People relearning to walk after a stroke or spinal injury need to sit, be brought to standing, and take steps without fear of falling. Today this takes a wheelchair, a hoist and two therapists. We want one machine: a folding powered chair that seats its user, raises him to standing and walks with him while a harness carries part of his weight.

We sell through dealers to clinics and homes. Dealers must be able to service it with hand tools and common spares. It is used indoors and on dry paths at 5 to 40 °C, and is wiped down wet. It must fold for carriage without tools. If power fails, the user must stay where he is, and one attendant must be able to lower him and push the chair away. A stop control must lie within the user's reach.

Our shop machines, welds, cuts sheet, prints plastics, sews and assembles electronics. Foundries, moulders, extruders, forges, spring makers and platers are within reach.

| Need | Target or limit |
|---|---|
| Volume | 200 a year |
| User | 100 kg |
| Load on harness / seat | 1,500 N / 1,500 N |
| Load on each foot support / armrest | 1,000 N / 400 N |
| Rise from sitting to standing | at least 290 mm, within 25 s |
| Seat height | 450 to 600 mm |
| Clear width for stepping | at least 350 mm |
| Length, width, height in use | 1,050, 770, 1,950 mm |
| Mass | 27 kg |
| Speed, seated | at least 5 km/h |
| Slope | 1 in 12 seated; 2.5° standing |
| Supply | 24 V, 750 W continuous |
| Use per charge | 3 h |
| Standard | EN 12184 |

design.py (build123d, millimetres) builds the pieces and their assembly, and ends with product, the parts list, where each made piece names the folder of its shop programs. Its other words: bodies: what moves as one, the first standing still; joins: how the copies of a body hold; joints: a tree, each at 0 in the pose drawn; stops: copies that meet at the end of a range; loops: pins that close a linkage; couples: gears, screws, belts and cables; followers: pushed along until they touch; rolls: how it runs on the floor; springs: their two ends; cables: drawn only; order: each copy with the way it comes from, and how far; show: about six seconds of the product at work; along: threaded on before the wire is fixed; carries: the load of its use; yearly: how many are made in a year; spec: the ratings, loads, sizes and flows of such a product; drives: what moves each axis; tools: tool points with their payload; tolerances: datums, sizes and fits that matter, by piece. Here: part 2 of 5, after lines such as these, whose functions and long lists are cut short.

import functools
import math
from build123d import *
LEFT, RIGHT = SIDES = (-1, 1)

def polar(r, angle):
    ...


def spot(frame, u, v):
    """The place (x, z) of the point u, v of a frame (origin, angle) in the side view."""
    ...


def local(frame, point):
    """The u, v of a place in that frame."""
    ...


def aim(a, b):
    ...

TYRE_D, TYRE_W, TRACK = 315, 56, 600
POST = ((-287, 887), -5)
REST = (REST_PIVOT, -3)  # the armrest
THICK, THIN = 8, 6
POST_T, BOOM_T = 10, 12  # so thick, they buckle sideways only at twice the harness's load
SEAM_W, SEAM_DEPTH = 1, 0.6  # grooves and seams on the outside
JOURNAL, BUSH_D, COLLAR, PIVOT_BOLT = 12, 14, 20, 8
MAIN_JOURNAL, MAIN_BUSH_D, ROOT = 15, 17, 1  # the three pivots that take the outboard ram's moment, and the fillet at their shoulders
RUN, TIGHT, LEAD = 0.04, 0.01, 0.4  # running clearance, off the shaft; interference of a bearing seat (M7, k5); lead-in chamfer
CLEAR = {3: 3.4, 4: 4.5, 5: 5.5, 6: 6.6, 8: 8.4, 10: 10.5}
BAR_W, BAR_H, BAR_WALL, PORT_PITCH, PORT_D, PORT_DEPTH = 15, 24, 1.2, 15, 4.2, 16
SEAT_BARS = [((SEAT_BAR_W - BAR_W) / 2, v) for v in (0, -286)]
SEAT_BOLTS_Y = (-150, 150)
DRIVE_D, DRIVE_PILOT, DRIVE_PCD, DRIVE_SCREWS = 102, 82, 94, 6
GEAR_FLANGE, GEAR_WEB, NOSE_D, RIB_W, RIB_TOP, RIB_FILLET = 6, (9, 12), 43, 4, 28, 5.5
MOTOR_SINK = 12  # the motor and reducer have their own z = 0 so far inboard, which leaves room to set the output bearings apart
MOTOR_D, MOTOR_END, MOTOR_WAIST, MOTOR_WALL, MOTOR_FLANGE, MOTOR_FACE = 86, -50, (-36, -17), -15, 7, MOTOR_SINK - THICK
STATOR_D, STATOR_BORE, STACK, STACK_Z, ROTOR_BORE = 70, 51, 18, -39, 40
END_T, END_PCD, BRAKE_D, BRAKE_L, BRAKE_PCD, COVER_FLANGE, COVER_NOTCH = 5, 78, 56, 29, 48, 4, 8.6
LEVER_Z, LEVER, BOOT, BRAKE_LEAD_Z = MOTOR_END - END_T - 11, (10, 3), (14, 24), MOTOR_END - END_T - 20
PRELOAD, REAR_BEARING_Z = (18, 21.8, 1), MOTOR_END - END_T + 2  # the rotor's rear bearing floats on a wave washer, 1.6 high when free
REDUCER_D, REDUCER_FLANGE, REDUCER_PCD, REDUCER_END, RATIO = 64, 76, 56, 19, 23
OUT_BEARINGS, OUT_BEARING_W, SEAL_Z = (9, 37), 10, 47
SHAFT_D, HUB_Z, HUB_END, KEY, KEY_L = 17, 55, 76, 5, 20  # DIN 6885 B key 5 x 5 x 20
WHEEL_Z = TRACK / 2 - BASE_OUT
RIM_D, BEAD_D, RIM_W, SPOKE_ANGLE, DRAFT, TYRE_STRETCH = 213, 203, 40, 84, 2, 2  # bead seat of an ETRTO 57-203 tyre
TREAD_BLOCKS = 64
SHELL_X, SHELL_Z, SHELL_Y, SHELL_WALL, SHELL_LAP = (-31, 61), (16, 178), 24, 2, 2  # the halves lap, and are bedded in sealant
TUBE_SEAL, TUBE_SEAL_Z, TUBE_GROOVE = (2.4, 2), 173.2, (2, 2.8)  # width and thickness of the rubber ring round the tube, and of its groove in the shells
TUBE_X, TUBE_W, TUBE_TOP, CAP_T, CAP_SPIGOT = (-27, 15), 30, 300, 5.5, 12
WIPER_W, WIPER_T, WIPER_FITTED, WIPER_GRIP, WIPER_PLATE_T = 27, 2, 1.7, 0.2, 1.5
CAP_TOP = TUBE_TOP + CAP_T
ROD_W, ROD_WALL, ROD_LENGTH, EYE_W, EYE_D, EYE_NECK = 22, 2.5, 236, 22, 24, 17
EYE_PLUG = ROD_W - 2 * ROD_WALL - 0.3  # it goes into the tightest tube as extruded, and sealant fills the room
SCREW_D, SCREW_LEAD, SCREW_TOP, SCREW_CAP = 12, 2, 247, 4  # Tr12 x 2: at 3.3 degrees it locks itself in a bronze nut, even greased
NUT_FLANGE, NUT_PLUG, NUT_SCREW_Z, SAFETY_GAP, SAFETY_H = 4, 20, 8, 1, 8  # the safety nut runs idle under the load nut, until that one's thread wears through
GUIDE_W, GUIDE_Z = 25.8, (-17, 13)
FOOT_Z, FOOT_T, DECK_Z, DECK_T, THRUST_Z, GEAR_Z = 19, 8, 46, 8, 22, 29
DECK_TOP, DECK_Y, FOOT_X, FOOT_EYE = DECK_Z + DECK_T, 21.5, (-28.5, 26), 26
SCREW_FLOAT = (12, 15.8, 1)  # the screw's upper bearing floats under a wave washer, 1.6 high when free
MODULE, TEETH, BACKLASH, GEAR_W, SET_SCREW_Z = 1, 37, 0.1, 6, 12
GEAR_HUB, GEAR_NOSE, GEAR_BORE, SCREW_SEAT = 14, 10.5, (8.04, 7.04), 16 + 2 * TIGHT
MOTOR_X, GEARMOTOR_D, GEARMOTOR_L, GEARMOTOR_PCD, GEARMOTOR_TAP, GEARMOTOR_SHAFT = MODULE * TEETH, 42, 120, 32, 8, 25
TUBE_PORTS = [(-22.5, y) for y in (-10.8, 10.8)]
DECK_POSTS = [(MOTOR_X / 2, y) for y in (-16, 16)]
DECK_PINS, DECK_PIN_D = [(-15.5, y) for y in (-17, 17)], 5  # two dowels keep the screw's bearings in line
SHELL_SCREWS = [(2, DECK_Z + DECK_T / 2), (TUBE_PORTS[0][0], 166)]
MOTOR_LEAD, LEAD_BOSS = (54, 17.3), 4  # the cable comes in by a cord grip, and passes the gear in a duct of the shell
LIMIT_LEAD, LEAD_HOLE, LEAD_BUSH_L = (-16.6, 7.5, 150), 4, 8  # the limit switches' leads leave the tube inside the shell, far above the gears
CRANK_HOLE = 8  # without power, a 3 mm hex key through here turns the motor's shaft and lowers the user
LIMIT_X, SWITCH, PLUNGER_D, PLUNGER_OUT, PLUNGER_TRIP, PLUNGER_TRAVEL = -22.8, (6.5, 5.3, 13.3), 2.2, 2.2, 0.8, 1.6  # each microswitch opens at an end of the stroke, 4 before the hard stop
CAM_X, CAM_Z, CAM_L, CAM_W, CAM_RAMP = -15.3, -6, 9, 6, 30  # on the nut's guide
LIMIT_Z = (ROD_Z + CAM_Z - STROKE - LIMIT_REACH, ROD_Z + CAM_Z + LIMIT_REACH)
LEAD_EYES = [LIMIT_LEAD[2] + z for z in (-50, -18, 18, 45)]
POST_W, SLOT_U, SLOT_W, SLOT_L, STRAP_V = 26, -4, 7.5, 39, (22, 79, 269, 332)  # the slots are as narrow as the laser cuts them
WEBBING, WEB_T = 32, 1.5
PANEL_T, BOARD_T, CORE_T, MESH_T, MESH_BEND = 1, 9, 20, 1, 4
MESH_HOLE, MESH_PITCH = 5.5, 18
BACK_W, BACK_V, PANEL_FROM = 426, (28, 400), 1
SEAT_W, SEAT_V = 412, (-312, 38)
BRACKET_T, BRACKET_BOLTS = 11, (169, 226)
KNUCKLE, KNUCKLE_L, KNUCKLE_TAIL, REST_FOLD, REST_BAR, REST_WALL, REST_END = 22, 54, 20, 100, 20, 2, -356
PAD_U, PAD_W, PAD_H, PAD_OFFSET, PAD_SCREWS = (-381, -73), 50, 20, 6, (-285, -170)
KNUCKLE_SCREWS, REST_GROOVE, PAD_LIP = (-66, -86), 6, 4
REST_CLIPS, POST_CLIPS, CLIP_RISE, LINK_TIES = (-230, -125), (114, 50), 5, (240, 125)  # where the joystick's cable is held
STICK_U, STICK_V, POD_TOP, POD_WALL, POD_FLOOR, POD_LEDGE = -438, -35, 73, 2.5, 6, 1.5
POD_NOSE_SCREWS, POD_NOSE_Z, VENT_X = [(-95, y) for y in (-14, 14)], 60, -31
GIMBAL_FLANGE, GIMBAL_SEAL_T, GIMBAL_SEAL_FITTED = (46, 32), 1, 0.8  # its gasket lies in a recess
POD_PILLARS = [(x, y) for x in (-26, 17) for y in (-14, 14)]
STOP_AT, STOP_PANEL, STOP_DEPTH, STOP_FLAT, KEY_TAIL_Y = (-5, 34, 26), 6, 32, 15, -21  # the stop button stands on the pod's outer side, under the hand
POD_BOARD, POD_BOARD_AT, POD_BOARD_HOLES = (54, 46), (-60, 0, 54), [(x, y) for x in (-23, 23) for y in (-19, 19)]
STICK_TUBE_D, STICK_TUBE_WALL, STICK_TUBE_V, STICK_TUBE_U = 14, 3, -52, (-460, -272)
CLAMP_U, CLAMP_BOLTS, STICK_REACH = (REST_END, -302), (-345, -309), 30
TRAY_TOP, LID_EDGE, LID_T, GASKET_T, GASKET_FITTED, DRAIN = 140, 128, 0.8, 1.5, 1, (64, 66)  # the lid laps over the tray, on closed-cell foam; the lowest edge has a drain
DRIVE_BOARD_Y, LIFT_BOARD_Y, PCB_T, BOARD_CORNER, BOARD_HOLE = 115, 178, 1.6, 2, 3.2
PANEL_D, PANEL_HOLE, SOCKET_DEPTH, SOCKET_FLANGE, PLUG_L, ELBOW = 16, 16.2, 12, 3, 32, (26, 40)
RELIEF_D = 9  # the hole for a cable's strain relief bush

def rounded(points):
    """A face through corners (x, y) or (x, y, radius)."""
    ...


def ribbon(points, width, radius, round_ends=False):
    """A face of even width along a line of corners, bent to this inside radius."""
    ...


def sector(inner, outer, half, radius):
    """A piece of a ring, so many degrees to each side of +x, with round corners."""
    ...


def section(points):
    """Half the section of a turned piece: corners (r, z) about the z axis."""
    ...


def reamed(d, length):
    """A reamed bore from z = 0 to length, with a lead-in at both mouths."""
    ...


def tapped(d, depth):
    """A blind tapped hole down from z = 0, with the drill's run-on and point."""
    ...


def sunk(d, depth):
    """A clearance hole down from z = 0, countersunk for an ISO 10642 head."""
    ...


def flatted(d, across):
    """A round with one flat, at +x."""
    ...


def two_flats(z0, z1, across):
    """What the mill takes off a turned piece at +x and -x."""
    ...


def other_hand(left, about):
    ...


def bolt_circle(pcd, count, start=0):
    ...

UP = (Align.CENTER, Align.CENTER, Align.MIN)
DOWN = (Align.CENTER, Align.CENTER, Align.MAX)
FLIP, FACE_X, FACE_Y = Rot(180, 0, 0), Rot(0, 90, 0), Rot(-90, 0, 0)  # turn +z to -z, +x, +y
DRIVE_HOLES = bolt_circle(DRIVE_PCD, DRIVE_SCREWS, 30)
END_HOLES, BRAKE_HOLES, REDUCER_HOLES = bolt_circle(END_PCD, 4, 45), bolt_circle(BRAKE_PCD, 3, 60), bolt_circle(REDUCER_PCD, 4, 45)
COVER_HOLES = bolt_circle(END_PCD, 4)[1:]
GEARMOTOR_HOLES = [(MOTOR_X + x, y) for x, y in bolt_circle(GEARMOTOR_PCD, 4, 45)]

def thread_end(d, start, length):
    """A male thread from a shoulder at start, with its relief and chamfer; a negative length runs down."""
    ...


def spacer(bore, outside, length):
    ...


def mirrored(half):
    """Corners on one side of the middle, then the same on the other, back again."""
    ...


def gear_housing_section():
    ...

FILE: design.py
def rib_pockets():
    """The hollows between the six ribs, each of which points at a screw."""
    half, start = 180 / DRIVE_SCREWS, NOSE_D / 2 + 1
    edge = lambda x: x * math.tan(math.radians(half)) - RIB_W / 2 / math.cos(math.radians(half))
    pocket = rounded(mirrored([(x, edge(x), RIB_FILLET) for x in (start, DRIVE_D / 2 + 1)]))
    return [Rot(0, 0, 2 * half * k) * pocket for k in range(DRIVE_SCREWS)]


def make_gear_housing():
    with BuildPart() as housing:
        revolve(section(gear_housing_section()), Axis.Z)
        extrude([Plane.XY.offset(GEAR_WEB[1]) * pocket for pocket in rib_pockets()], RIB_TOP, mode=Mode.SUBTRACT)
        with Locations(*DRIVE_HOLES):
            Cylinder(CLEAR[4] / 2, GEAR_FLANGE, align=UP, mode=Mode.SUBTRACT)
    return housing.part


# Milled hollows: the sector, the angles at which it stands, its mouth and its floor
FLANGE_HOLLOWS = (sector(43, 58, 23.5, RIB_FILLET), range(0, 360, 360 // DRIVE_SCREWS), MOTOR_FACE, MOTOR_FACE - MOTOR_FLANGE - 0.5)
WALL_HOLLOWS = (sector(15, 35, 34, RIB_FILLET), (0, 90, 180, 270), -THICK, MOTOR_WALL + 2.5)
END_HOLLOWS = (sector(38, 52, 37, RIB_FILLET), (90, 180, 270), MOTOR_END, MOTOR_WAIST[0] + 0.5)
PLATE_HOLLOWS = (sector(14.5, 32.5, 48, RIB_FILLET), (0, 120, 240), MOTOR_END + 2, MOTOR_END - 2)


def hollows(face, angles, mouth, floor):
    return [Rot(0, 0, angle) * Solid.extrude(Pos(0, 0, mouth) * face, (0, 0, floor - mouth)) for angle in angles]


def motor_housing_section():
    r, pilot, bore, seat, well = MOTOR_D / 2, (DRIVE_PILOT - RUN) / 2, STATOR_D / 2 + 0.025, (24 - TIGHT) / 2, REDUCER_FLANGE / 2 + 0.02
    back, end, (low, high) = MOTOR_FACE - MOTOR_FLANGE, MOTOR_SINK + 3, MOTOR_WAIST
    return [(bore + LEAD, MOTOR_END), (r, MOTOR_END), (r, low), (r - 5.5, low), (r - 5.5, high), (r, high), (r, MOTOR_WALL), (r - 2.5, MOTOR_WALL), (r - 2.5, back), (DRIVE_D / 2, back),
            (DRIVE_D / 2, MOTOR_FACE), (pilot, MOTOR_FACE), (pilot, end - LEAD), (pilot - LEAD, end), (well + LEAD, end), (well, end - LEAD), (well, -THICK), (10, -THICK), (10, MOTOR_WALL + 6),
            (seat, MOTOR_WALL + 6), (seat, MOTOR_WALL), (bore - 1.5, MOTOR_WALL), (bore - 1.5, STACK_Z + STACK), (bore, STACK_Z + STACK), (bore, MOTOR_END + LEAD)]


def make_motor_housing():
    with BuildPart() as housing:
        revolve(section(motor_housing_section()), Axis.Z)
        add(hollows(*FLANGE_HOLLOWS) + hollows(*WALL_HOLLOWS) + hollows(*END_HOLLOWS), mode=Mode.SUBTRACT)
        for d, places, z, depth in ((4, DRIVE_HOLES, MOTOR_FACE - MOTOR_FLANGE, MOTOR_FLANGE), (3, REDUCER_HOLES, MOTOR_WALL, -THICK - MOTOR_WALL)):
            with Locations(*[(*p, z) for p in places]):
                Cylinder(d / 2, depth, align=UP, mode=Mode.SUBTRACT)
        with Locations(*[Pos(*p, MOTOR_END) * FLIP for p in END_HOLES]):
            add(tapped(4, 10), mode=Mode.SUBTRACT)
        with Locations(Pos(MOTOR_D / 2, 0, MOTOR_END + 7) * FACE_X):
            Cylinder(RELIEF_D / 2, 20, mode=Mode.SUBTRACT)  # the leads' way out
    return housing.part


def end_plate_section():
    back, pilot, seat, floor, mouth = MOTOR_END - END_T, STATOR_D / 2, (22 + 2 * TIGHT) / 2, REAR_BEARING_Z - PRELOAD[2], REAR_BEARING_Z + 6
    return [(9, back), (MOTOR_D / 2, back), (MOTOR_D / 2, MOTOR_END), (pilot, MOTOR_END), (pilot, MOTOR_END + 2 - LEAD), (pilot - LEAD, MOTOR_END + 2),
            (seat + 3, MOTOR_END + 2), (seat + 3, mouth), (seat + LEAD, mouth), (seat, mouth - LEAD), (seat, floor), (9, floor)]


def make_end_plate():
    with BuildPart() as plate:
        revolve(section(end_plate_section()), Axis.Z)
        add(hollows(*PLATE_HOLLOWS), mode=Mode.SUBTRACT)
        for d, places in ((CLEAR[4], END_HOLES), (3, BRAKE_HOLES + COVER_HOLES)):
            with Locations(*[(*p, MOTOR_END - END_T) for p in places]):
                Cylinder(d / 2, END_T + 2, align=UP, mode=Mode.SUBTRACT)
    return plate.part


ROTOR_FLATS, HUB_FIT, KNURL = [(-72, -58), (-6, 4)], 14.03, (STACK_Z + 2, STACK_Z + 12)  # knurled, as the hub is of aluminium and runs warm


def make_rotor_shaft():
    (start, _), (_, end) = ROTOR_FLATS
    rear, hub, front = (10 + TIGHT) / 2, HUB_FIT / 2, (12 + TIGHT) / 2
    with BuildPart() as shaft:
        revolve(section([(0, start), (3.58, start), (3.98, start + LEAD), (3.98, -54.5), (4.6, -54.5), (rear, -54.1), (rear, REAR_BEARING_Z + 6), (6.5, REAR_BEARING_Z + 6), (6.5, STACK_Z - 1), (hub, STACK_Z),
                         (hub, -19.5), (7.75, -19.5), (7.75, MOTOR_WALL), (front, MOTOR_WALL), (front, -8.9), (5.6, -8.5), (3.98, -8.5), (3.98, end - LEAD), (3.58, end), (0, end)]), Axis.Z)
        for z0, z1 in ROTOR_FLATS:
            with Locations((4.98, 0, z0)):
                Box(4, 10, z1 - z0, align=UP, mode=Mode.SUBTRACT)
    return shaft.part


def make_preload_washer():
    """Its waves are drawn flat, at their fitted height."""
    return spacer(*PRELOAD)


def make_rotor_hub():
    r, top = ROTOR_BORE / 2 - 0.015, STACK_Z + STACK
    with BuildPart() as hub:
        revolve(section([(7, STACK_Z), (r - LEAD, STACK_Z), (r, STACK_Z + LEAD), (r, top), (r + 1.5, top), (r + 1.5, top + 1.5), (7, top + 1.5)]), Axis.Z)
        with PolarLocations(13.5, 8):
            Hole(4)
    return hub.part


CARRIER_FLATS, FLATS_PLAY, FLATS_BAND = 14, 0.15, 0.02  # across the flats in the reducer's carrier; what comes off the shaft's, and how closely each is milled
OUT_END_D, OUT_FLATS, KEY_Z = 20, (7 - MOTOR_SINK, REDUCER_END - MOTOR_SINK, CARRIER_FLATS - FLATS_PLAY), (HUB_Z + HUB_END) / 2  # two flats drive it from the reducer's carrier
OUT_BORE = (8, 46)  # hollow as far as the outer bearing
KEYWAY_Z, KEYWAY_L = KEY_Z + 1, KEY_L + KEY + 2  # it runs out at the shoulder


def make_output_shaft():
    r, seat, end, (start, collar, _) = SHAFT_D / 2, (SHAFT_D + TIGHT) / 2, (OUT_END_D - RUN) / 2, OUT_FLATS
    bore, depth = OUT_BORE
    with BuildPart() as shaft:
        revolve(section([(0, start), (end - LEAD, start), (end, start + LEAD), (end, collar), (10.5, collar), (10.5, OUT_BEARINGS[0]), (seat, OUT_BEARINGS[0]), (seat, SEAL_Z), (r - 0.02, SEAL_Z),
                         (r - 0.02, HUB_END - 0.3 - LEAD), (r - 0.02 - LEAD, HUB_END - 0.3), *thread_end(10, HUB_END - 0.3, 15)]), Axis.Z)
        add(two_flats(*OUT_FLATS), mode=Mode.SUBTRACT)
        revolve(section([(0, start), (bore / 2, start), (bore / 2, start + depth), (0, start + depth + 0.18 * bore)]), Axis.Z, mode=Mode.SUBTRACT)
        with BuildSketch(Plane.YZ.offset(r - 3)):
            with Locations((0, KEYWAY_Z)):
                SlotOverall(KEYWAY_L, KEY, rotation=90)
        extrude(amount=KEY, mode=Mode.SUBTRACT)
    return shaft.part


def make_bearing_spacer():
    return spacer(17.1, 22, OUT_BEARINGS[1] - OUT_BEARINGS[0] - OUT_BEARING_W)


def make_seal_sleeve():
    return spacer(17.1, 22, HUB_Z - SEAL_Z)


def make_key():
    with BuildPart() as key:
        with BuildSketch(Plane.YZ):
            Rectangle(KEY, KEY_L)
        extrude(amount=KEY)
    return key.part


def make_brake_cover():
    z, r = MOTOR_END - END_T, BRAKE_D / 2 + 1.2
    end = z - BRAKE_L - 5
    with BuildPart() as cover:
        revolve(section([(r, z), (MOTOR_D / 2, z), (MOTOR_D / 2, z - COVER_FLANGE), (r + 2, z - COVER_FLANGE), (r + 2, end - 2, 5), (0, end - 2), (0, end), (r, end, 3)]), Axis.Z)
        with BuildSketch(Plane.XY.offset(z)):
            with Locations(*COVER_HOLES):
                Circle(CLEAR[3] / 2)
            for hole in END_HOLES:
                SlotCenterPoint(polar(MOTOR_D / 2, aim((0, 0), hole)), hole, COVER_NOTCH)  # open notches round the heads of the end plate's screws
        extrude(amount=-COVER_FLANGE, mode=Mode.SUBTRACT)
        with Locations((r + 4, 0, z)):
            Box(24, *BOOT, align=DOWN, mode=Mode.SUBTRACT)  # for the boot
    return cover.part


def make_brake():
    z = MOTOR_END - END_T
    with BuildPart() as brake:
        revolve(section([(8, z), (BRAKE_D / 2, z), (BRAKE_D / 2, z - BRAKE_L), (8, z - BRAKE_L), (8, z - 8.3), (20.5, z - 8.3), (20.5, z - 2.7), (8, z - 2.7)]), Axis.Z)
        with Locations((BRAKE_D / 2 + 13, 0, LEVER_Z)):
            Box(30, *LEVER)
        with Locations(Pos(BRAKE_D / 2 + 26, 0, LEVER_Z) * FACE_X):
            Cone(5.5, 7, 22, align=UP)
        with Locations((BRAKE_D / 2 - 8, 0, z - BRAKE_L)):
            Box(6.5, 13, 4, align=DOWN)  # the microswitch that the lever opens
        with Locations(*[(*p, z) for p in BRAKE_HOLES]):
            Cylinder(CLEAR[3] / 2, BRAKE_L, align=DOWN, mode=Mode.SUBTRACT)
    return brake.part


def make_brake_boot():
    """Closes the cover's slot round the release lever and the coil's lead."""
    with BuildPart() as boot:
        with Locations((BRAKE_D / 2 + 2.5, 0, MOTOR_END - END_T)):
            Box(5, BOOT[0] + 0.6, BOOT[1] + 0.3, align=DOWN)
        with Locations((BRAKE_D / 2, 0, LEVER_Z)):
            Box(20, *LEVER, mode=Mode.SUBTRACT)
        with Locations(Pos(BRAKE_D / 2, 0, BRAKE_LEAD_Z) * FACE_X):
            Cylinder(2, 20, mode=Mode.SUBTRACT)
    return boot.part


def make_brake_disc():
    z = MOTOR_END - END_T - 3
    with BuildPart() as disc:
        with Locations((0, 0, z)):
            Cylinder(20, 5, align=DOWN)
            Cylinder(7, 12, align=DOWN)
        extrude(Plane.XY.offset(z) * flatted(8, 7), -12, mode=Mode.SUBTRACT)
    return disc.part


def make_stator():
    r, bore, top = STATOR_D / 2, STATOR_BORE / 2, STACK_Z + STACK
    with BuildPart() as stator:
        revolve(section([(bore, STACK_Z), (bore + 1.5, STACK_Z), (bore + 1.5, STACK_Z - 5), (bore, STACK_Z - 5), (bore, STACK_Z - 7), (r - 2, STACK_Z - 7), (r - 2, STACK_Z), (r, STACK_Z),
                         (r, top), (bore, top)]), Axis.Z)  # with the Hall sensors' board, through which the rotor passes
        with Locations((0, 0, top)):
            with PolarLocations(bore + 4.2, 18):
                Box(6, 7.5, 5, align=UP)
    return stator.part


def make_rotor():
    return spacer(ROTOR_BORE, STATOR_BORE - 1.2, STACK)


def make_reducer_ring():
    with BuildPart() as ring:
        revolve(section([(9, -THICK), (REDUCER_FLANGE / 2, -THICK), (REDUCER_FLANGE / 2, -5), (REDUCER_D / 2, -5), (REDUCER_D / 2, REDUCER_END), (23.7, REDUCER_END), (23.7, -6.5), (9, -6.5)]), Axis.Z)
        with Locations(*[(*p, REDUCER_END) for p in REDUCER_HOLES]):
            CounterBoreHole(CLEAR[3] / 2, 3, 3.5)
    return ring.part


def make_reducer_sun():
    with BuildPart() as sun:
        with BuildSketch(Plane.XY.offset(-6)):
            Circle(7)
            add(flatted(8, 7), mode=Mode.SUBTRACT)
        extrude(amount=11)
    return sun.part


def make_reducer_carrier():
    with BuildPart() as carrier:
        with Locations((0, 0, 6)):
            Cylinder(23.6, 12, align=UP)
            with PolarLocations(15.3, 3, 60):
                Cylinder(8.2, 12, align=DOWN)
        with BuildSketch(Plane.XY.offset(6.5)):
            Circle(OUT_END_D / 2)
            Rectangle(CARRIER_FLATS, OUT_END_D + 2, mode=Mode.INTERSECT)
        extrude(amount=12, mode=Mode.SUBTRACT)
    return carrier.part


def make_output_seal():
    with BuildPart() as seal:
        revolve(section([(11, 3), (11, 7), (17.5, 7), (17.5, 0), (16, 0), (16, 5.5), (13, 5.5), (13, 3)]), Axis.Z)
    return seal.part


RIM_Z, KEYWAY_TOP = (WHEEL_Z - RIM_W / 2, WHEEL_Z + RIM_W / 2), SHAFT_D / 2 + 2.3
RIM_STEP, RIM_LAND, RIM_WALL, HUB_RECESS = (RIM_D / 2 - 12, SEAM_DEPTH), 16, 2.5, (32, 3)  # the spokes lie a step under the rim's ring; the nut's washer lies in a recess
HUB_TOP = HUB_END + HUB_RECESS[1]
RIM_FACE = [(RIM_STEP[0], RIM_Z[1]), (RIM_STEP[0], RIM_Z[1] - RIM_STEP[1]), (RIM_STEP[0] - RIM_LAND, RIM_Z[1] - RIM_STEP[1]), (23, HUB_END - 4), (19.5, HUB_TOP)]  # the turned face, from the rim up to the hub


def rim_window():
    """The opening between two spokes, about +x."""
    r, hub, wide = RIM_D / 2 - 13, 27, 42.5
    with BuildSketch() as window:
        with BuildLine():
            Polyline(polar(r, wide), polar(hub + 6, 33), (hub - 3, 0), polar(hub + 6, -33), polar(r, -wide))
            ThreePointArc(polar(r, -wide), (r, 0), polar(r, wide))
        make_face()
        fillet(window.vertices().group_by(Axis.X)[-1], 4)
        fillet(window.vertices().group_by(Axis.X)[0] + window.vertices().group_by(Axis.X)[1], 12)
    return window.face()


def rim_hollows():
    """Three windows and three diamond pockets, with draft from the parting behind the spokes."""
    window = Solid.extrude_taper(Plane.XY.offset(HUB_Z) * rim_window(), (0, 0, 26), -DRAFT)
    diamond = Solid.extrude_taper(Plane.XY.offset(HUB_Z + 4) * rounded([(34, -5, 3), (68, -11, 3), (92, 0, 3), (68, 11, 3), (34, 5, 3)]), (0, 0, 22), -DRAFT)
    diamond = diamond.fillet(2, diamond.edges().group_by(Axis.Z)[0])
    return [Rot(0, 0, 120 * k + turn) * shape for k in range(3) for turn, shape in ((60, window), (0, diamond))]


def make_rim():
    r, bead, (z0, z1) = RIM_D / 2, BEAD_D / 2, RIM_Z
    with BuildPart() as rim:
        revolve(section([(SHAFT_D / 2, HUB_Z), (bead - RIM_WALL, HUB_Z, 3), (bead - RIM_WALL, z0), (r, z0), (r, z0 + 3), (bead, z0 + 3), (bead, z1 - 3), (r, z1 - 3), (r, z1), *RIM_FACE,
                         (HUB_RECESS[0] / 2, HUB_TOP), (HUB_RECESS[0] / 2, HUB_END), (SHAFT_D / 2, HUB_END)]), Axis.Z)
        add(rim_hollows(), mode=Mode.SUBTRACT)
        with Locations((KEYWAY_TOP - 3.5, 0, HUB_Z)):
            Box(7, KEY, HUB_END - HUB_Z, align=UP, mode=Mode.SUBTRACT)  # DIN 6885 keyway
    return rim.part


def make_tyre():
    r, bead, half, lip = TYRE_D / 2, BEAD_D / 2, TYRE_W / 2, RIM_W / 2 - 3
    wall = [(bead - TYRE_STRETCH, lip), (RIM_D / 2 + 0.5, lip), (RIM_D / 2 + 4, half - 3, 4), (bead + 24, half + 1, 25), (r - 3, half - 5, 13), (r, 9), (r - 2.5, 8.5), (r - 2.5, 6.5), (r, 6)]
    with BuildPart() as tyre:
        revolve(section(mirrored(wall)), Axis.Z)
        with Locations((0, 0, half - 6), (0, 0, 6 - half)):
            with PolarLocations(r - 3, TREAD_BLOCKS):
                Box(15, 3.2, 17, mode=Mode.SUBTRACT)
        with PolarLocations(r, TREAD_BLOCKS, 180 / TREAD_BLOCKS):
            Box(4, 2, 14, mode=Mode.SUBTRACT)  # sipes across the centre rib
        with Locations(*[(0, 0, s * (half - 2.7)) for s in SIDES]):
            Torus(r - 15, 1)  # the ring between sidewall and tread
    return tyre.part


def strain_relief(bore):
    """Its hole squeezes it by 0.4, and so closes it on the cable."""
    r = RELIEF_D / 2 + 0.2
    with BuildPart() as bush:
        revolve(section([(bore / 2, -7), (r - 0.5, -7), (r, -6), (r, 0), (6, 0), (5, 9), (bore / 2, 9)]), Axis.Z)
    return bush.part


def make_lead_bush():
    return strain_relief(6.4)


def make_cord_grip():
    return strain_relief(5.1)


# ---------------------------------------------------------------- Actuator
def foot_outline():
    return rounded(mirrored([(x, -DECK_Y, 4) for x in FOOT_X]))


def make_ram_foot():
    with BuildPart() as foot:
        extrude(Plane.XY.offset(FOOT_Z) * foot_outline(), FOOT_T)
        with BuildSketch(Plane.XY.offset(FOOT_Z)):
            RectangleRounded(FOOT_EYE, EYE_W, 2)
        extrude(amount=-FOOT_Z - 15)
        with Locations((0, 0, THRUST_Z)):
            Cylinder(11.15, FOOT_T, align=UP, mode=Mode.SUBTRACT)  # the thrust bearing's race centres itself in it
        with Locations(Pos(0, -EYE_W / 2) * FACE_Y):
            add(reamed(MAIN_BUSH_D, EYE_W), mode=Mode.SUBTRACT)
        with Locations(*[Pos(*p, FOOT_Z) * FLIP for p in TUBE_PORTS + DECK_POSTS]):
            add(sunk(4, FOOT_T), mode=Mode.SUBTRACT)
        with Locations(*[(*p, FOOT_Z + FOOT_T) for p in DECK_PINS]):
            CounterSinkHole(DECK_PIN_D / 2, DECK_PIN_D / 2 + LEAD, FOOT_T, 90)
    return foot.part


def make_foot_gasket():
    with BuildPart() as gasket:
        with BuildSketch():
            add(foot_outline())
            RectangleRounded(FOOT_EYE + 0.4, EYE_W + 0.4, 2, mode=Mode.SUBTRACT)
        extrude(amount=GASKET_T)
    return gasket.part


def make_ram_deck():
    rear = MOTOR_X + GEARMOTOR_D / 2 - 1
    with BuildPart() as deck:
        with BuildSketch(Plane.XY.offset(DECK_Z)):
            add(rounded(mirrored([(TUBE_X[0], -DECK_Y, 4), (rear - 10, -DECK_Y, 2), (rear, -8, 2)])))
            for d, places in ((CLEAR[4], TUBE_PORTS + GEARMOTOR_HOLES), (4, DECK_POSTS), (14, [(0, 0)]), (25.1, [(MOTOR_X, 0)])):
                with Locations(*places):
                    Circle(d / 2, mode=Mode.SUBTRACT)
        extrude(amount=DECK_T)
        with Locations((0, 0, DECK_Z)):
            Cylinder(SCREW_SEAT / 2, 5 + SCREW_FLOAT[2], align=UP, mode=Mode.SUBTRACT)  # seat of a 688 bearing
        with Locations(*[(*p, DECK_Z) for p in DECK_PINS]):
            add(reamed(DECK_PIN_D, DECK_T), mode=Mode.SUBTRACT)
        with Locations(*[Pos(SHELL_SCREWS[0][0], s * DECK_Y, SHELL_SCREWS[0][1]) * Rot(-90 * s, 0, 0) for s in SIDES]):
            add(tapped(3, 9), mode=Mode.SUBTRACT)
    return deck.part


def make_float_washer():
    """Its waves are drawn flat, at their fitted height."""
    return spacer(*SCREW_FLOAT)


def make_deck_spacer():
    return spacer(4.3, 7, DECK_Z - FOOT_Z - FOOT_T)


def tube_outline(more=0):
    (x0, x1), half, r = TUBE_X, TUBE_W / 2 + more, 3 + more
    return rounded([(x0 - more, -half, r), (x1 + more, -half, r), (x1 + more, half, r), (x0 - more, half, r)])


def tube_profile():
    """A square way that guides the nut by its corners, and behind its ribs a T-slot for the switch strip."""
    inside = [(13.7, 7, 1), (13, 8.5, 1), (13, 13, 1), (8.5, 13, 1), (7, 13.7, 1), (-7, 13.7, 1), (-8.5, 13, 1), (-13, 13, 0.5),
              (-13, 8.5, 0.5), (-14.5, 8.5, 0.5), (-14.5, 13, 0.5), (-18.7, 13, 0.5), (-18.7, 7, 2), (-21.4, 7, 0.5), (-21.4, 5.4, 0.5), (-22.6, 5.4, 0.5), (-22.6, 6.7, 0.5), (-25, 6.7, 0.5)]
    with BuildSketch() as profile:
        add(tube_outline())
        add(rounded(inside + [(x, -y, r) for x, y, r in inside[::-1]]), mode=Mode.SUBTRACT)
        with Locations(*TUBE_PORTS):
            Circle(1.65, mode=Mode.SUBTRACT)
    return profile.sketch


def make_ram_tube():
    with BuildPart() as tube:
        extrude(Plane.XY.offset(DECK_TOP) * tube_profile(), TUBE_TOP - DECK_TOP)
        with Locations(*[(*p, z) for p in TUBE_PORTS for z in (DECK_TOP, TUBE_TOP - 12)]):
            Cylinder(2, 12, align=UP, mode=Mode.SUBTRACT)
        with Locations(Pos(SHELL_SCREWS[1][0], 0, SHELL_SCREWS[1][1]) * FACE_Y):
            Cylinder(1.5, TUBE_W, mode=Mode.SUBTRACT)
        with Locations(Pos(LIMIT_LEAD) * FACE_Y):
            Cylinder(LEAD_HOLE / 2, LEAD_BUSH_L, align=UP, mode=Mode.SUBTRACT)
    return tube.part

def make_tube_cap():
    """Guides the rod, keeps it from turning, and holds its wiper; its spigot is packed with grease against water."""
    with BuildPart() as cap:
        extrude(Plane.XY.offset(TUBE_TOP) * tube_outline(), CAP_T)
        with BuildSketch(Plane.XY.offset(TUBE_TOP)):
            RectangleRounded(GUIDE_W + 0.1, GUIDE_W + 0.1, 2)
        extrude(amount=-CAP_SPIGOT)
        for side, r, depth in ((ROD_W + 0.2, 2.1, CAP_T + CAP_SPIGOT), (WIPER_W + 0.6, 2.6, WIPER_FITTED)):
            with BuildSketch(Plane.XY.offset(CAP_TOP)):
                RectangleRounded(side, side, r)
            extrude(amount=-depth, mode=Mode.SUBTRACT)
        with Locations(*[(*p, CAP_TOP) for p in TUBE_PORTS]):
            Hole(CLEAR[4] / 2)
    return cap.part


def make_wiper():
    """Grips the rod all round, with a tongue in each of its grooves."""
    with BuildPart() as wiper:
        with BuildSketch():
            RectangleRounded(WIPER_W, WIPER_W, 2.5)
            RectangleRounded(ROD_W - 2 * WIPER_GRIP, ROD_W - 2 * WIPER_GRIP, 2 - WIPER_GRIP, mode=Mode.SUBTRACT)
            with GridLocations(ROD_W / 2, ROD_W, 2, 2):
                Rectangle(SEAM_W, 2 * (SEAM_DEPTH + WIPER_GRIP))
        extrude(amount=WIPER_T)
    return wiper.part


def make_wiper_plate():
    with BuildPart() as plate:
        with BuildSketch():
            add(tube_outline())
            RectangleRounded(ROD_W + 1.2, ROD_W + 1.2, 2.6, mode=Mode.SUBTRACT)
            with Locations(*TUBE_PORTS):
                Circle(CLEAR[4] / 2, mode=Mode.SUBTRACT)
        extrude(amount=WIPER_PLATE_T)
    return plate.part


def make_tube_seal():
    width, thick = TUBE_SEAL
    squeeze = (width - TUBE_GROOVE[0]) / 2
    with BuildPart() as seal:
        with BuildSketch():
            add(tube_outline(width - squeeze))
            add(tube_outline(-squeeze), mode=Mode.SUBTRACT)
        extrude(amount=thick)
    return seal.part


NUT_HOLES = [Pos(0, 0, NUT_SCREW_Z) * turn for turn in (FACE_X, FACE_Y)]


def rod_profile():
    """A square tube with two lines along each of two opposite sides."""
    with BuildSketch() as profile:
        RectangleRounded(ROD_W, ROD_W, 2)
        Rectangle(ROD_W - 2 * ROD_WALL, ROD_W - 2 * ROD_WALL, mode=Mode.SUBTRACT)
        with GridLocations(ROD_W / 2, ROD_W, 2, 2):
            Rectangle(SEAM_W, 2 * SEAM_DEPTH, mode=Mode.SUBTRACT)
    return profile.sketch


def make_ram_rod():
    with BuildPart() as rod:
        extrude(rod_profile(), ROD_LENGTH)
        with Locations(*NUT_HOLES):
            Cylinder(1.5, ROD_W, mode=Mode.SUBTRACT)
        with Locations(*[Pos(s * ROD_W / 2, 0, ROD_LENGTH - 10) * Rot(0, 90 * s, 0) for s in SIDES]):
            add(sunk(3, ROD_WALL), mode=Mode.SUBTRACT)
    return rod.part


def make_rod_eye():
    r = EYE_D / 2
    with BuildPart() as eye:
        extrude(Plane.XZ * rounded([(-r, -EYE_NECK), (r, -EYE_NECK), (r, r + 1, r - 1), (-r, r + 1, r - 1)]), EYE_W / 2, both=True)
        with Locations((0, 0, -EYE_NECK)):
            Box(EYE_PLUG, EYE_PLUG, 18, align=DOWN)
        with Locations(Pos(0, -EYE_W / 2) * FACE_Y):
            add(reamed(MAIN_BUSH_D, EYE_W), mode=Mode.SUBTRACT)
        with Locations(Pos(0, 0, -EYE_NECK - 10) * FACE_X):
            Cylinder(1.5, EYE_PLUG, mode=Mode.SUBTRACT)
    return eye.part


def make_lead_screw():
    shoulder = DECK_Z + 5
    with BuildPart() as screw:
        revolve(section([(0, THRUST_Z + 4), (3.6, THRUST_Z + 4), (4, THRUST_Z + 4.4), (4, shoulder), (5.25, shoulder), (5.25, DECK_TOP), (SCREW_D / 2, DECK_TOP + 1),
                         (SCREW_D / 2, SCREW_TOP - 1.5), (SCREW_D / 2 - 1.5, SCREW_TOP), (0, SCREW_TOP)]), Axis.Z)
        with Locations((5, 0, THRUST_Z)):
            Box(4, 10, DECK_Z - THRUST_Z, align=UP, mode=Mode.SUBTRACT)
        with Locations(Pos(GEAR_HUB / 2 - 6, 0, GEAR_Z + SET_SCREW_Z) * FACE_X):
            Cylinder(CLEAR[4] / 2, 4, align=UP, mode=Mode.SUBTRACT)  # the gear's set screw stands in it, so that a pull can't draw the screw out
        with Locations((0, 0, SCREW_TOP)):
            add(tapped(5, 10), mode=Mode.SUBTRACT)
    return screw.part


def make_screw_cap():
    """Stops the nut if the upper switch should fail."""
    return spacer(5.3, 16, SCREW_CAP)


def make_lead_nut():
    """Origin on the face that carries the rod."""
    plug = ROD_W - 2 * ROD_WALL - 0.1
    with BuildPart() as nut:
        with BuildSketch():
            RectangleRounded(ROD_W, ROD_W, 2)
        extrude(amount=-NUT_FLANGE)
        Box(plug, plug, NUT_PLUG, align=UP)
        Cylinder(SCREW_D / 2 + 0.05, 60, mode=Mode.SUBTRACT)
        with Locations(*NUT_HOLES):
            Cylinder(1.5, plug, mode=Mode.SUBTRACT)
    return nut.part


def make_safety_nut():
    with BuildPart() as nut:
        with BuildSketch():
            RectangleRounded(SCREW_D + 5, SCREW_D + 5, 3)
        extrude(amount=-SAFETY_H)
        Hole(SCREW_D / 2 + 0.05)
    return nut.part


def make_nut_guide():
    """Slides in the tube, keeps the safety nut from turning and presses the limit switches; the heads of the nut's screws stand in its holes."""
    (foot, top), ramp = GUIDE_Z, (-GUIDE_W / 2 - CAM_X) / math.tan(math.radians(CAM_RAMP))
    with BuildPart() as guide:
        with BuildSketch(Plane.XY.offset(foot)):
            RectangleRounded(GUIDE_W, GUIDE_W, 2)
        extrude(amount=top - foot)
        extrude(Pos(0, 0, CAM_Z) * (Plane.XZ * rounded(mirrored([(-GUIDE_W / 2, CAM_L / 2 + ramp), (CAM_X, CAM_L / 2)]))), CAM_W / 2, both=True)
        fillet([e for e in guide.edges().filter_by(Axis.Y) if abs(e.length - CAM_W) < 0.01 and e.center().X > CAM_X + 1], 3.5)
        for side, r, floor in ((ROD_W + 0.2, 2.1, -NUT_FLANGE), (SCREW_D + 5.3, 3.15, -NUT_FLANGE - 2 * SAFETY_GAP - SAFETY_H)):
            with BuildSketch(Plane.XY.offset(floor)):
                RectangleRounded(side, side, r)
            extrude(amount=top - floor, mode=Mode.SUBTRACT)
        Hole(SCREW_D / 2 + 0.5)
        with Locations(*NUT_HOLES):
            Cylinder(2.95, GUIDE_W, mode=Mode.SUBTRACT)
    return guide.part


def gear_outline():
    pitch = MODULE * TEETH / 2
    base, root, tip = pitch * math.cos(math.radians(20)), pitch - 1.25 * MODULE, pitch + MODULE
    involute = lambda r: math.degrees(math.tan(math.acos(base / r)) - math.acos(base / r))
    radii = [base + (tip - base) * f for f in (0, 0.2, 0.5, 0.75, 1)]
    half = [90 / TEETH - math.degrees(BACKLASH / 2 / pitch) + involute(pitch) - involute(r) for r in radii]
    edges = []
    for k in range(TEETH):
        at, step = 360 * k / TEETH, 360 / TEETH
        rise, fall = ([Vector(*polar(r, at + way * a)) for r, a in zip(radii, half)] for way in (-1, 1))
        edges += [Edge.make_line(polar(root, at - half[0]), rise[0]), Edge.make_spline(rise), Edge.make_line(rise[-1], fall[-1]), Edge.make_spline(fall[::-1]),
                  Edge.make_line(fall[0], polar(root, at + half[0])), Edge.make_line(polar(root, at + half[0]), polar(root, at + step - half[0]))]
    return Face(Wire(edges))


def make_ram_gear():
    top = DECK_Z - GEAR_Z
    with BuildPart() as gear:
        extrude(gear_outline(), GEAR_W)
        Cylinder(GEAR_HUB / 2, top - 1, align=UP)
        Cylinder(GEAR_NOSE / 2, top, align=UP)
        extrude(flatted(*GEAR_BORE), top, mode=Mode.SUBTRACT)
        with PolarLocations(11.2, 6, 30):
            Hole(3.5)
        with Locations(Pos(0, 0, SET_SCREW_Z) * FACE_X):
            Cylinder(2, 8, align=UP, mode=Mode.SUBTRACT)
    return gear.part


def make_gear_motor():
    with BuildPart() as motor:
        revolve(section([(4.05, -2.5), (12.5, -2.5), (12.5, 0), (GEARMOTOR_D / 2, 0), (GEARMOTOR_D / 2, 40), (20.5, 40), (20.5, 107, 2), (17, 107), (17, GEARMOTOR_L), (0, GEARMOTOR_L), (0, 12), (4.05, 12)]), Axis.Z)
        with Locations(*bolt_circle(GEARMOTOR_PCD, 4, 45)):
            Cylinder(2, GEARMOTOR_TAP, align=UP, mode=Mode.SUBTRACT)
    return motor.part


def make_gear_motor_shaft():
    with BuildPart() as shaft:
        Cylinder(4, 11.9, align=UP)
        Cylinder(4, 6, align=DOWN)
        extrude(Plane.XY.offset(-GEARMOTOR_SHAFT) * flatted(8, 7), GEARMOTOR_SHAFT - 6)
        with Locations((0, 0, -GEARMOTOR_SHAFT)):
            Cylinder(2, 10, align=UP, mode=Mode.SUBTRACT)
    return shaft.part


def make_thrust_washer():
    """The lower race of a thrust ball bearing, with its cage and balls."""
    with BuildPart() as race:
        revolve(section([(4.1, 0), (11, 0), (11, 2.2), (9.5, 2.2), (9.5, 4.8), (5.5, 4.8), (5.5, 2.2), (4.1, 2.2)]), Axis.Z)
    return race.part


def make_thrust_race():
    return spacer(8, 21.8, 2.2)


def make_switch_strip():
    with BuildPart() as strip:
        with Locations((LIMIT_X - 1.1, 0, DECK_TOP)):
            Box(2.2, 12.8, TUBE_TOP - DECK_TOP, align=UP)
        with Locations(*[(LIMIT_X + 0.2, 0, z + end) for z in LIMIT_Z for end in (SWITCH[2] / 2 + 1.1, -SWITCH[2] / 2 - 1.1)]):
            Box(2, SWITCH[1], 2)
        with Locations(*[(LIMIT_X + 2, 0, z) for z in LEAD_EYES]):
            Box(5, SWITCH[1], 3)
            Cylinder(1.2, 3, mode=Mode.SUBTRACT)  # eyes keep the leads off the cam
    return strip.part


def make_limit_switch():
    """Origin in the middle of its foot; the cam passes at +x."""
    with BuildPart() as switch:
        with Locations((SWITCH[0] / 2, 0, 0)):
            Box(*SWITCH)
        with Locations(Pos(SWITCH[0] / 2 - PLUNGER_TRAVEL, 0, 0) * FACE_X):
            Cylinder(PLUNGER_D / 2 + 0.55, PLUNGER_TRAVEL + 1, align=UP, mode=Mode.SUBTRACT)
            Cylinder(PLUNGER_D / 2 + 0.03, SWITCH[0], align=UP, mode=Mode.SUBTRACT)
    return switch.part


def make_limit_plunger():
    """Let out, with z along it from the switch's foot."""
    r, foot, tip = PLUNGER_D / 2, SWITCH[0] / 2, SWITCH[0] + PLUNGER_OUT
    with BuildPart() as plunger:
        revolve(section([(0, foot), (r + 0.5, foot), (r + 0.5, foot + 1), (r, foot + 1), (r, tip, r), (0, tip)]), Axis.Z)
    return plunger.part


def make_crank_plug():
    r = CRANK_HOLE / 2
    with BuildPart() as plug:
        revolve(section([(0, -1.5), (r + 2, -1.5, 1), (r + 2, 0), (r, 0), (r, SHELL_WALL), (r + 1, SHELL_WALL), (r - 0.5, SHELL_WALL + 2), (0, SHELL_WALL + 2)]), Axis.Z)
    return plug.part


def make_cable_bush():
    return spacer(2.8, LEAD_HOLE + 0.04, LEAD_BUSH_L)


@functools.cache
def ram_shell():
    """The half at +y, without its lap."""
    (x0, x1), (z0, z1), wall = SHELL_X, SHELL_Z, SHELL_WALL
    with BuildPart() as shell:
        with Locations(((x0 + x1) / 2, 0, z0)):
            Box(x1 - x0, 2 * SHELL_Y, z1 - z0, align=UP)
        fillet(shell.edges(), 4)
        with Locations(((x0 + x1) / 2, 0, z0 + wall)):
            room = Box(x1 - x0 - 2 * wall, 2 * (SHELL_Y - wall), z1 - z0 - 2 * wall, align=UP, mode=Mode.PRIVATE)
        add(room.fillet(2, room.edges()), mode=Mode.SUBTRACT)
        extrude(Plane.XY.offset(z1 - wall) * tube_outline(TUBE_GROOVE[0] + 1.2), -TUBE_GROOVE[1] - 1.6)
        split(bisect_by=Plane.XZ, keep=Keep.BOTTOM)
        for (x, z), seat in zip(SHELL_SCREWS, (DECK_Y, TUBE_W / 2)):
            with Locations(Pos(x, seat, z) * FACE_Y):
                Cylinder(4, SHELL_Y - seat - 1, align=UP)
            with Locations(Pos(x, SHELL_Y, z) * FACE_Y):
                add(sunk(3, SHELL_Y - seat), mode=Mode.SUBTRACT)
        extrude(Plane.XY.offset(z1) * tube_outline(0.2), -7, mode=Mode.SUBTRACT)
        extrude(Plane.XY.offset(TUBE_SEAL_Z) * tube_outline(TUBE_GROOVE[0]), TUBE_GROOVE[1], mode=Mode.SUBTRACT)
        with BuildSketch(Plane.XY.offset(z0)):
            RectangleRounded(FOOT_EYE + 0.6, EYE_W + 0.6, 2)
            with Locations((MOTOR_X, 0)):
                Circle(CRANK_HOLE / 2)
        extrude(amount=wall, mode=Mode.SUBTRACT)
        extrude(Pos(0, SHELL_Y - 5) * shell_ring(-1, SEAM_DEPTH), SEAM_W, mode=Mode.SUBTRACT)  # the seam round the side
    return shell.part


def shell_ring(outer, inner):
    """The band round the shells' parting plane between these two depths under the outside."""
    (x0, x1), (z0, z1) = SHELL_X, SHELL_Z
    with BuildSketch(Plane.XZ, mode=Mode.PRIVATE) as ring:
        with Locations(((x0 + x1) / 2, (z0 + z1) / 2)):
            for depth, mode in ((outer, Mode.ADD), (inner, Mode.SUBTRACT)):
                RectangleRounded(x1 - x0 - 2 * depth, z1 - z0 - 2 * depth, 4 - depth, mode=mode)
    return ring.sketch


def make_lead_shell():
    mouth = SHELL_Z[0] - LEAD_BOSS
    with BuildPart() as shell:
        add(ram_shell())
        extrude(shell_ring(0.9, SHELL_WALL + 0.2), -SHELL_LAP - 0.3, mode=Mode.SUBTRACT)
        with Locations((*MOTOR_LEAD, mouth)):
            Cylinder(RELIEF_D / 2 + 1.8, 8.5, align=UP)
            Cylinder(3.8, DECK_Z - 1 - mouth, align=UP)
            Cylinder(RELIEF_D / 2, 7.2, align=UP, mode=Mode.SUBTRACT)
            Cylinder(2.8, DECK_Z - mouth, align=UP, mode=Mode.SUBTRACT)
    return shell.part


def make_plain_shell():
    with BuildPart() as shell:
        extrude(shell_ring(1.1, SHELL_WALL), -SHELL_LAP)
        add(ram_shell(), mode=Mode.INTERSECT)
        add(other_hand(ram_shell(), Plane.XZ))
    return shell.part


# ---------------------------------------------------------------- Cushions: x across, y along, z up from the backing
def mesh_holes(width, length):
    columns, rows = int((width - 24) / MESH_PITCH), int((length - 24) / MESH_PITCH)
    return [((i - columns / 2 + j % 2 / 2) * MESH_PITCH, (j - rows / 2) * MESH_PITCH) for j in range(rows + 1) for i in range(columns + 1 - j % 2)]


def side_holes(length):
    count = int((length - 24) / 12)
    return [(k - count / 2) * 12 for k in range(count + 1)]


def mesh_line(span, skirt):
    top, half = CORE_T + MESH_T / 2, (span - MESH_T) / 2
    return [(-half, CORE_T + MESH_T - skirt), (-half, top), (half, top), (half, CORE_T + MESH_T - skirt)]


def mesh_cover(width, length, skirt):
    corner = MESH_T + MESH_BEND
    with BuildPart() as cover:
        extrude(Plane.XZ * ribbon(mesh_line(width, skirt), MESH_T, MESH_BEND), length / 2 - corner, both=True)
        extrude(Plane.YZ * ribbon(mesh_line(length, skirt), MESH_T, MESH_BEND), width / 2 - corner, both=True)
        holes = [Pos(*p, CORE_T) for p in mesh_holes(width, length)]
        holes += [Pos(s * width / 2, y, CORE_T - SIDE_ROW) * FACE_X for s in SIDES for y in side_holes(length)]
        with Locations(*holes):
            Cylinder(MESH_HOLE / 2, 3 * MESH_T, mode=Mode.SUBTRACT)
    return cover.part


def slab(width, length, thick, radius):
    with BuildPart() as piece:
        with BuildSketch():
            RectangleRounded(width, length, radius)
        extrude(amount=thick)
    return piece.part


BACK_L, SEAT_L, BACK_SKIRT, SEAT_SKIRT, SIDE_ROW = BACK_V[1] - BACK_V[0], SEAT_V[1] - SEAT_V[0], 20, 20, 11


def make_back_cover():
    return mesh_cover(BACK_W, BACK_L, BACK_SKIRT)


def make_seat_cover():
    return mesh_cover(SEAT_W, SEAT_L, SEAT_SKIRT)


def make_back_foam():
    with BuildPart() as foam:
        add(slab(BACK_W - 7, BACK_L - 7, CORE_T, 4))
        with BuildSketch():
            with GridLocations(54, 1, 7, 1):
                SlotOverall(BACK_L - 57, 34, rotation=90)
        extrude(amount=CORE_T, mode=Mode.SUBTRACT)  # air channels behind the mesh
    return foam.part


def make_seat_foam():
    return slab(SEAT_W - 7, SEAT_L - 7, CORE_T, 4)


def make_back_panel():
    return slab(BACK_W + 8, BACK_V[1] - 6 - PANEL_FROM, PANEL_T, 8)


def make_seat_board():
    with BuildPart() as board:
        add(slab(SEAT_W, SEAT_L, BOARD_T, 8))
        with Locations(*[(y, v - sum(SEAT_V) / 2, BOARD_T) for _, v in SEAT_BARS for y in SEAT_BOLTS_Y]):
            add(sunk(5, BOARD_T), mode=Mode.SUBTRACT)
        with BuildSketch():
            with Locations(*[(y, -6) for y in (-178, -140, -102, 0, 102, 140, 178)]):
                SlotOverall(220, 18, rotation=90)
        extrude(amount=BOARD_T, mode=Mode.SUBTRACT)  # vents, clear of the sit bones
    return board.part


# Through the post's slot, round its rear edge, and back on itself: u, and y from the post's inner face
STRAP_U = -BAR_W / 2 + WEB_T / 2
STRAP_LINE = [(STRAP_U, -70), (STRAP_U, POST_T + 1.3), (POST_W / 2 + 1.3, POST_T + 1.3), (POST_W / 2 + 1.3, -2), (STRAP_U + WEB_T + 0.05, -32), (STRAP_U + WEB_T + 0.05, -62)]


def make_back_strap():
    with BuildPart() as strap:
        extrude(ribbon(STRAP_LINE, WEB_T, WEB_T), WEBBING / 2, both=True)
    return strap.part


# ---------------------------------------------------------------- Armrests and joystick: origin on the armrest's pivot
@functools.cache
def make_left_armrest_bracket():
    ledge = -KNUCKLE / 2  # the knuckle rests on it; folded up, its tail meets the heel
    heel = (ledge * math.tan(math.radians(REST_FOLD / 2)), ledge)
    with BuildPart() as bracket:
        extrude(rounded([(-53, -46, 4), (-29, -46, 6), (-14, -19, 8), (13, -13, 11), (13, 13, 12), (-24, 13, 6), (-24, 29, 4), (-51, 29, 4)]), BRACKET_T)
        extrude(Plane.XY.offset(BRACKET_T) * rounded([(-51, ledge - 16, 3), (-33, ledge - 16, 3), (*spot((heel, -REST_FOLD), 8, 0), 2), (*heel, 1), (-51, ledge, 1)]), KNUCKLE + 2)
        add(reamed(JOURNAL, BRACKET_T), mode=Mode.SUBTRACT)
        with Locations(*[(*local(REST, spot(POST, 0, v)), BRACKET_T) for v in BRACKET_BOLTS]):
            add(sunk(6, BRACKET_T), mode=Mode.SUBTRACT)
    return bracket.part


def make_right_armrest_bracket():
    return other_hand(make_left_armrest_bracket(), Plane.XY.offset(BRACKET_T / 2))


def make_armrest_knuckle():
    half, plug = KNUCKLE / 2, REST_BAR - 2 * REST_WALL - 0.1
    with BuildPart() as knuckle:
        extrude(Plane.XZ * rounded([(-KNUCKLE_L, -half), (KNUCKLE_TAIL, -half, 2), (KNUCKLE_TAIL, half, 8), (-KNUCKLE_L, half)]), half, both=True)
        with Locations((-KNUCKLE_L - 20, 0, 0)):
            Box(40, plug, plug)
        with BuildSketch(Plane.XZ.offset(half), Plane.XZ.offset(-half)):
            with Locations((-24, -4.5), (-24, 4.5)):
                SlotOverall(24, 4.4)
        extrude(amount=2, both=True, mode=Mode.SUBTRACT)
        with Locations(Pos(0, -half) * FACE_Y):
            add(reamed(BUSH_D, KNUCKLE), mode=Mode.SUBTRACT)
        with Locations(*[(u, 0, 0) for u in KNUCKLE_SCREWS]):
            Cylinder(2.5, plug, mode=Mode.SUBTRACT)
    return knuckle.part


def armrest_profile():
    """A square tube with a shallow groove along each side."""
    with BuildSketch() as profile:
        RectangleRounded(REST_BAR, REST_BAR, 1.5)
        Rectangle(REST_BAR - 2 * REST_WALL, REST_BAR - 2 * REST_WALL, mode=Mode.SUBTRACT)
        with GridLocations(REST_BAR, 1, 2, 1):
            Rectangle(2 * SEAM_DEPTH, REST_GROOVE, mode=Mode.SUBTRACT)
    return profile.sketch


def make_armrest_bar():
    with BuildPart() as bar:
        extrude(Plane.YZ.offset(REST_END) * armrest_profile(), -KNUCKLE_L - REST_END)
        top, floor = Pos(0, 0, REST_BAR / 2), Pos(0, 0, -REST_BAR / 2)
        for d, places, turn, depth in ((CLEAR[4], PAD_SCREWS, top, 0.5), (8, PAD_SCREWS, floor, 0.5), (CLEAR[5], CLAMP_BOLTS, FACE_Y, 2), (CLEAR[5], KNUCKLE_SCREWS + REST_CLIPS, floor, 0.5)):
            with Locations(*[Pos(u, 0, 0) * turn for u in places]):
                Cylinder(d / 2, depth * REST_BAR, mode=Mode.SUBTRACT)
    return bar.part


def make_bar_plug():
    with BuildPart() as plug:
        add(slab(REST_BAR, REST_BAR, 2, 1.5))
        Box(REST_BAR - 2 * REST_WALL + 0.04, REST_BAR - 2 * REST_WALL + 0.04, 8, align=DOWN)
    return plug.part


def make_tube_plug():
    r = STICK_TUBE_D / 2 - STICK_TUBE_WALL + 0.02
    with BuildPart() as plug:
        revolve(section([(0, -8), (r, -8), (r, 0), (STICK_TUBE_D / 2, 0), (STICK_TUBE_D / 2, 2, 1), (0, 2)]), Axis.Z)
    return plug.part


PAD_L, PAD_MID, PAD_PLATE_T = PAD_U[1] - PAD_U[0], sum(PAD_U) / 2, 4


def make_pad_plate():
    with BuildPart() as plate:
        add(slab(PAD_L - 40, PAD_W - 22, PAD_PLATE_T, 6))
        with Locations(*[(u - PAD_MID, s * PAD_OFFSET) for u in PAD_SCREWS for s in SIDES]):
            Hole(2)  # either row suits the side it is on
        with BuildSketch():
            SlotOverall(98, 19)
            with GridLocations(194, 1, 2, 1):
                SlotOverall(60, 19)
        extrude(amount=PAD_PLATE_T, mode=Mode.SUBTRACT)
    return plate.part


def make_arm_pad():
    with BuildPart() as pad:
        with BuildSketch():
            RectangleRounded(PAD_L, PAD_W, 16)
        extrude(amount=PAD_LIP, taper=DRAFT)
        with BuildSketch(Plane.XY.offset(PAD_LIP)):
            RectangleRounded(PAD_L - 2.5, PAD_W - 2.5, 15)
        extrude(amount=PAD_H - PAD_LIP, taper=DRAFT)
        fillet(pad.edges().group_by(Axis.Z)[-1], 4)
        with BuildSketch():
            RectangleRounded(PAD_L - 39.6, PAD_W - 21.6, 6)
        extrude(amount=PAD_PLATE_T, mode=Mode.SUBTRACT)
        with Locations(*[(u - PAD_MID, s * PAD_OFFSET) for u in PAD_SCREWS for s in SIDES]):
            Cylinder(3, PAD_PLATE_T + 2, align=UP, mode=Mode.SUBTRACT)
    return pad.part


# The joystick's pod, from its floor up: z, nose, tail, width, corner radius
POD_ROWS = [(0, -37, 28, 52, 20), (15, -54, 40, 63, 25), (30, -71, 47, 71, 28), (45, -89, 46, 74, 30), (59, -106, 38, 74, 30), (67, -117, 29, 70, 29), (POD_TOP, -119, 19, 62, 27)]
POD_SEAM = Plane((47, 0, 33), x_dir=(166, 0, -34), z_dir=(34, 0, 166))


@functools.cache
def pod_body(wall=0):
    with BuildPart() as body:
        for z, nose, tail, width, r in POD_ROWS:
            x0, x1 = nose + 1.8 * wall, tail - 1.4 * wall
            with BuildSketch(Plane.XY.offset(z)):
                with Locations(((x0 + x1) / 2, 0)):
                    RectangleRounded(x1 - x0, width - 2.4 * wall, r - wall)
        loft()
        if wall:
            split(bisect_by=Plane.XY.offset(POD_FLOOR))
            split(bisect_by=Plane.XY.offset(POD_TOP - wall), keep=Keep.BOTTOM)
    return body.part


GIMBAL_SCREWS, GIMBAL_BOSS, POD_LEAD_X, POD_LEAD_Z = [(0, -19), (0, 19)], 3, 42, 11
POD_LEAD, STOP = Pos(POD_LEAD_X, 0, POD_LEAD_Z) * FACE_X, Pos(STOP_AT) * FACE_Y


def pod_ring(outer, inner):
    """The band of the seam's plane between the bodies of these two walls."""
    return Sketch(Face.make_rect(400, 400, POD_SEAM).intersect(pod_body(outer)).faces()) - pod_body(inner)


def make_pod_base():
    tube, up = STICK_TUBE_V - STICK_V, POD_SEAM.z_dir
    with BuildPart() as recess:
        with BuildSketch():
            with Locations((-68, 0)):
                RectangleRounded(32, 30, 4)
        extrude(amount=POD_NOSE_Z)
        add(pod_body(0.7), mode=Mode.SUBTRACT)
    with BuildPart() as ledge:
        extrude(Pos(up * -GASKET_FITTED) * pod_ring(0.5, POD_WALL + 1.6), POD_LEDGE, dir=-up)  # carries the gasket, and gives the sloping nose a blunt rim
    with BuildPart() as bosses:
        with Locations(*POD_NOSE_SCREWS):
            Cylinder(4.5, POD_NOSE_Z, align=UP)
        add(pod_body(1), mode=Mode.INTERSECT)
    with BuildPart() as base:
        add(pod_body())
        with BuildSketch(*[Plane.YZ.offset(-5 + 12 * k) for k in range(-2, 3)]):
            add(rounded([(-28, 1), (28, 1), (34, 12, 8), (32.5, 22), (-32.5, 22), (-34, 12, 8)]))
        extrude(amount=2.5, both=True)  # ribs
        add([pod_body(POD_WALL), recess.part], mode=Mode.SUBTRACT)
        split(bisect_by=POD_SEAM.offset(-GASKET_FITTED), keep=Keep.BOTTOM)
        add([ledge.part, bosses.part])
        extrude(pod_ring(POD_WALL + 0.6, POD_WALL + 1.5), 1.8, both=True)  # a lip inside the gasket
        extrude(Plane.YZ.offset(-22) * rounded([(-10.5, 1), (-10.5, tube - 10, 5), (10.5, tube - 10, 5), (10.5, 1)]), 34)
        with Locations(Pos(0, 0, tube) * FACE_X):
            Cylinder(STICK_TUBE_D / 2 + 0.1, 60, mode=Mode.SUBTRACT)
        with Locations(Pos(-5, 0, tube) * FACE_Y):
            Cylinder(CLEAR[4] / 2, 30, mode=Mode.SUBTRACT)
        with Locations(*POD_PILLARS):
            Cylinder(1.6, POD_FLOOR, align=UP, mode=Mode.SUBTRACT)
        with Locations(*POD_NOSE_SCREWS):
            Cylinder(1.6, POD_NOSE_Z, align=UP, mode=Mode.SUBTRACT)
            Cylinder(3.1, POD_NOSE_Z - POD_WALL, align=UP, mode=Mode.SUBTRACT)
        with Locations(POD_LEAD):
            Cylinder(6.5, 11, align=DOWN)
            Cylinder(RELIEF_D / 2, 16, align=DOWN, mode=Mode.SUBTRACT)
        with Locations(*[(VENT_X, y) for y in (-3, 0, 3)]):
            Cylinder(1, POD_FLOOR, align=UP, mode=Mode.SUBTRACT)  # for the horn's sound, under a membrane
        with Locations(STOP):
            Cylinder(14, STOP_PANEL, align=DOWN)
            Cylinder(10.5, STOP_PANEL, align=UP, mode=Mode.SUBTRACT)
            with Locations((0, 0, -STOP_PANEL)):
                Cylinder(13.5, STOP_PANEL, align=DOWN, mode=Mode.SUBTRACT)  # the nut stands free, with room for a socket
        extrude(STOP * flatted(PANEL_HOLE, STOP_FLAT + 0.2), STOP_PANEL, both=True, mode=Mode.SUBTRACT)
    return base.part


def make_pod_gasket():
    with BuildPart() as gasket:
        extrude(Location(POD_SEAM).inverse() * pod_ring(0.2, POD_WALL + 0.4), GASKET_T, dir=(0, 0, 1))
    return gasket.part


def make_vent_membrane():
    with BuildPart() as membrane:
        Cylinder(6.5, 0.3, align=UP)
    return membrane.part


def gimbal_seat():
    with BuildSketch(mode=Mode.PRIVATE) as seat:
        SlotOverall(*GIMBAL_FLANGE, rotation=90)
        Circle(14, mode=Mode.SUBTRACT)
        with Locations(*GIMBAL_SCREWS):
            Circle(2.8, mode=Mode.SUBTRACT)
    return seat.sketch


def make_gimbal_gasket():
    with BuildPart() as gasket:
        extrude(gimbal_seat(), GIMBAL_SEAL_T)
    return gasket.part


def make_stop_button():
    r = PANEL_D / 2
    with BuildPart() as button:
        revolve(section([(0, -STOP_DEPTH), (r - 0.7, -STOP_DEPTH), (r - 0.7, -SOCKET_DEPTH), (r, -SOCKET_DEPTH), (r, 0), (10, 0), (10, 7), (7, 7), (7, 12), (15, 12), (15, 21, 6), (0, 21)]), Axis.Z)
        with Locations((STOP_FLAT - r + 2, 0, 0)):
            Box(4, PANEL_D, STOP_DEPTH, align=DOWN, mode=Mode.SUBTRACT)
    return button.part


def make_pod_top():
    x, _, z = POD_BOARD_AT
    pillars = [(*p, POD_FLOOR) for p in POD_PILLARS] + [(*p, POD_NOSE_Z) for p in POD_NOSE_SCREWS] + [(x + a, b, z + PCB_T) for a, b in POD_BOARD_HOLES]
    with BuildPart() as room:
        extrude(Face.make_rect(400, 400, POD_SEAM).intersect(pod_body(POD_WALL + 0.1)).faces(), POD_TOP, both=True)  # in the nose, the wall rises square from the seam
        add(pod_body(POD_WALL), mode=Mode.INTERSECT)
    with BuildPart() as top:
        add(pod_body())
        add(room.part, mode=Mode.SUBTRACT)
        split(bisect_by=POD_SEAM)
        for place in pillars:
            with Locations(place):
                Cylinder(3.2, POD_TOP - 1.5 - place[2], align=UP)
                Cylinder(1.15, 10, align=UP, mode=Mode.SUBTRACT)
        with Locations((0, 0, POD_TOP)):
            Cylinder(14.2, 10, mode=Mode.SUBTRACT)
        with Locations(*[(*p, POD_TOP) for p in GIMBAL_SCREWS]):
            Cylinder(3.5, GIMBAL_BOSS, align=DOWN)
            Cylinder(CLEAR[3] / 2, 3 * POD_WALL, mode=Mode.SUBTRACT)
        extrude(Plane.XY.offset(POD_TOP) * gimbal_seat(), -GIMBAL_SEAL_FITTED, mode=Mode.SUBTRACT)
        with Locations((x, KEY_TAIL_Y, POD_TOP)):
            Box(18, 2, 10, mode=Mode.SUBTRACT)  # the keypad's flat tail goes through, round the board's edge and into a socket under it
    return top.part


def make_gimbal():
    with BuildPart() as gimbal:
        with BuildSketch(Plane.XY.offset(POD_TOP)):
            SlotOverall(*GIMBAL_FLANGE, rotation=90)
            with Locations(*GIMBAL_SCREWS):
                Circle(1.5, mode=Mode.SUBTRACT)
        extrude(amount=3)
        with Locations((0, 0, POD_TOP)):
            Cylinder(14, 32, align=DOWN)
        with Locations((0, 0, STICK_PIVOT - 6)):
            Cylinder(6.05, 20, align=UP, mode=Mode.SUBTRACT)
    return gimbal.part


STICK_PIVOT = POD_TOP - 2
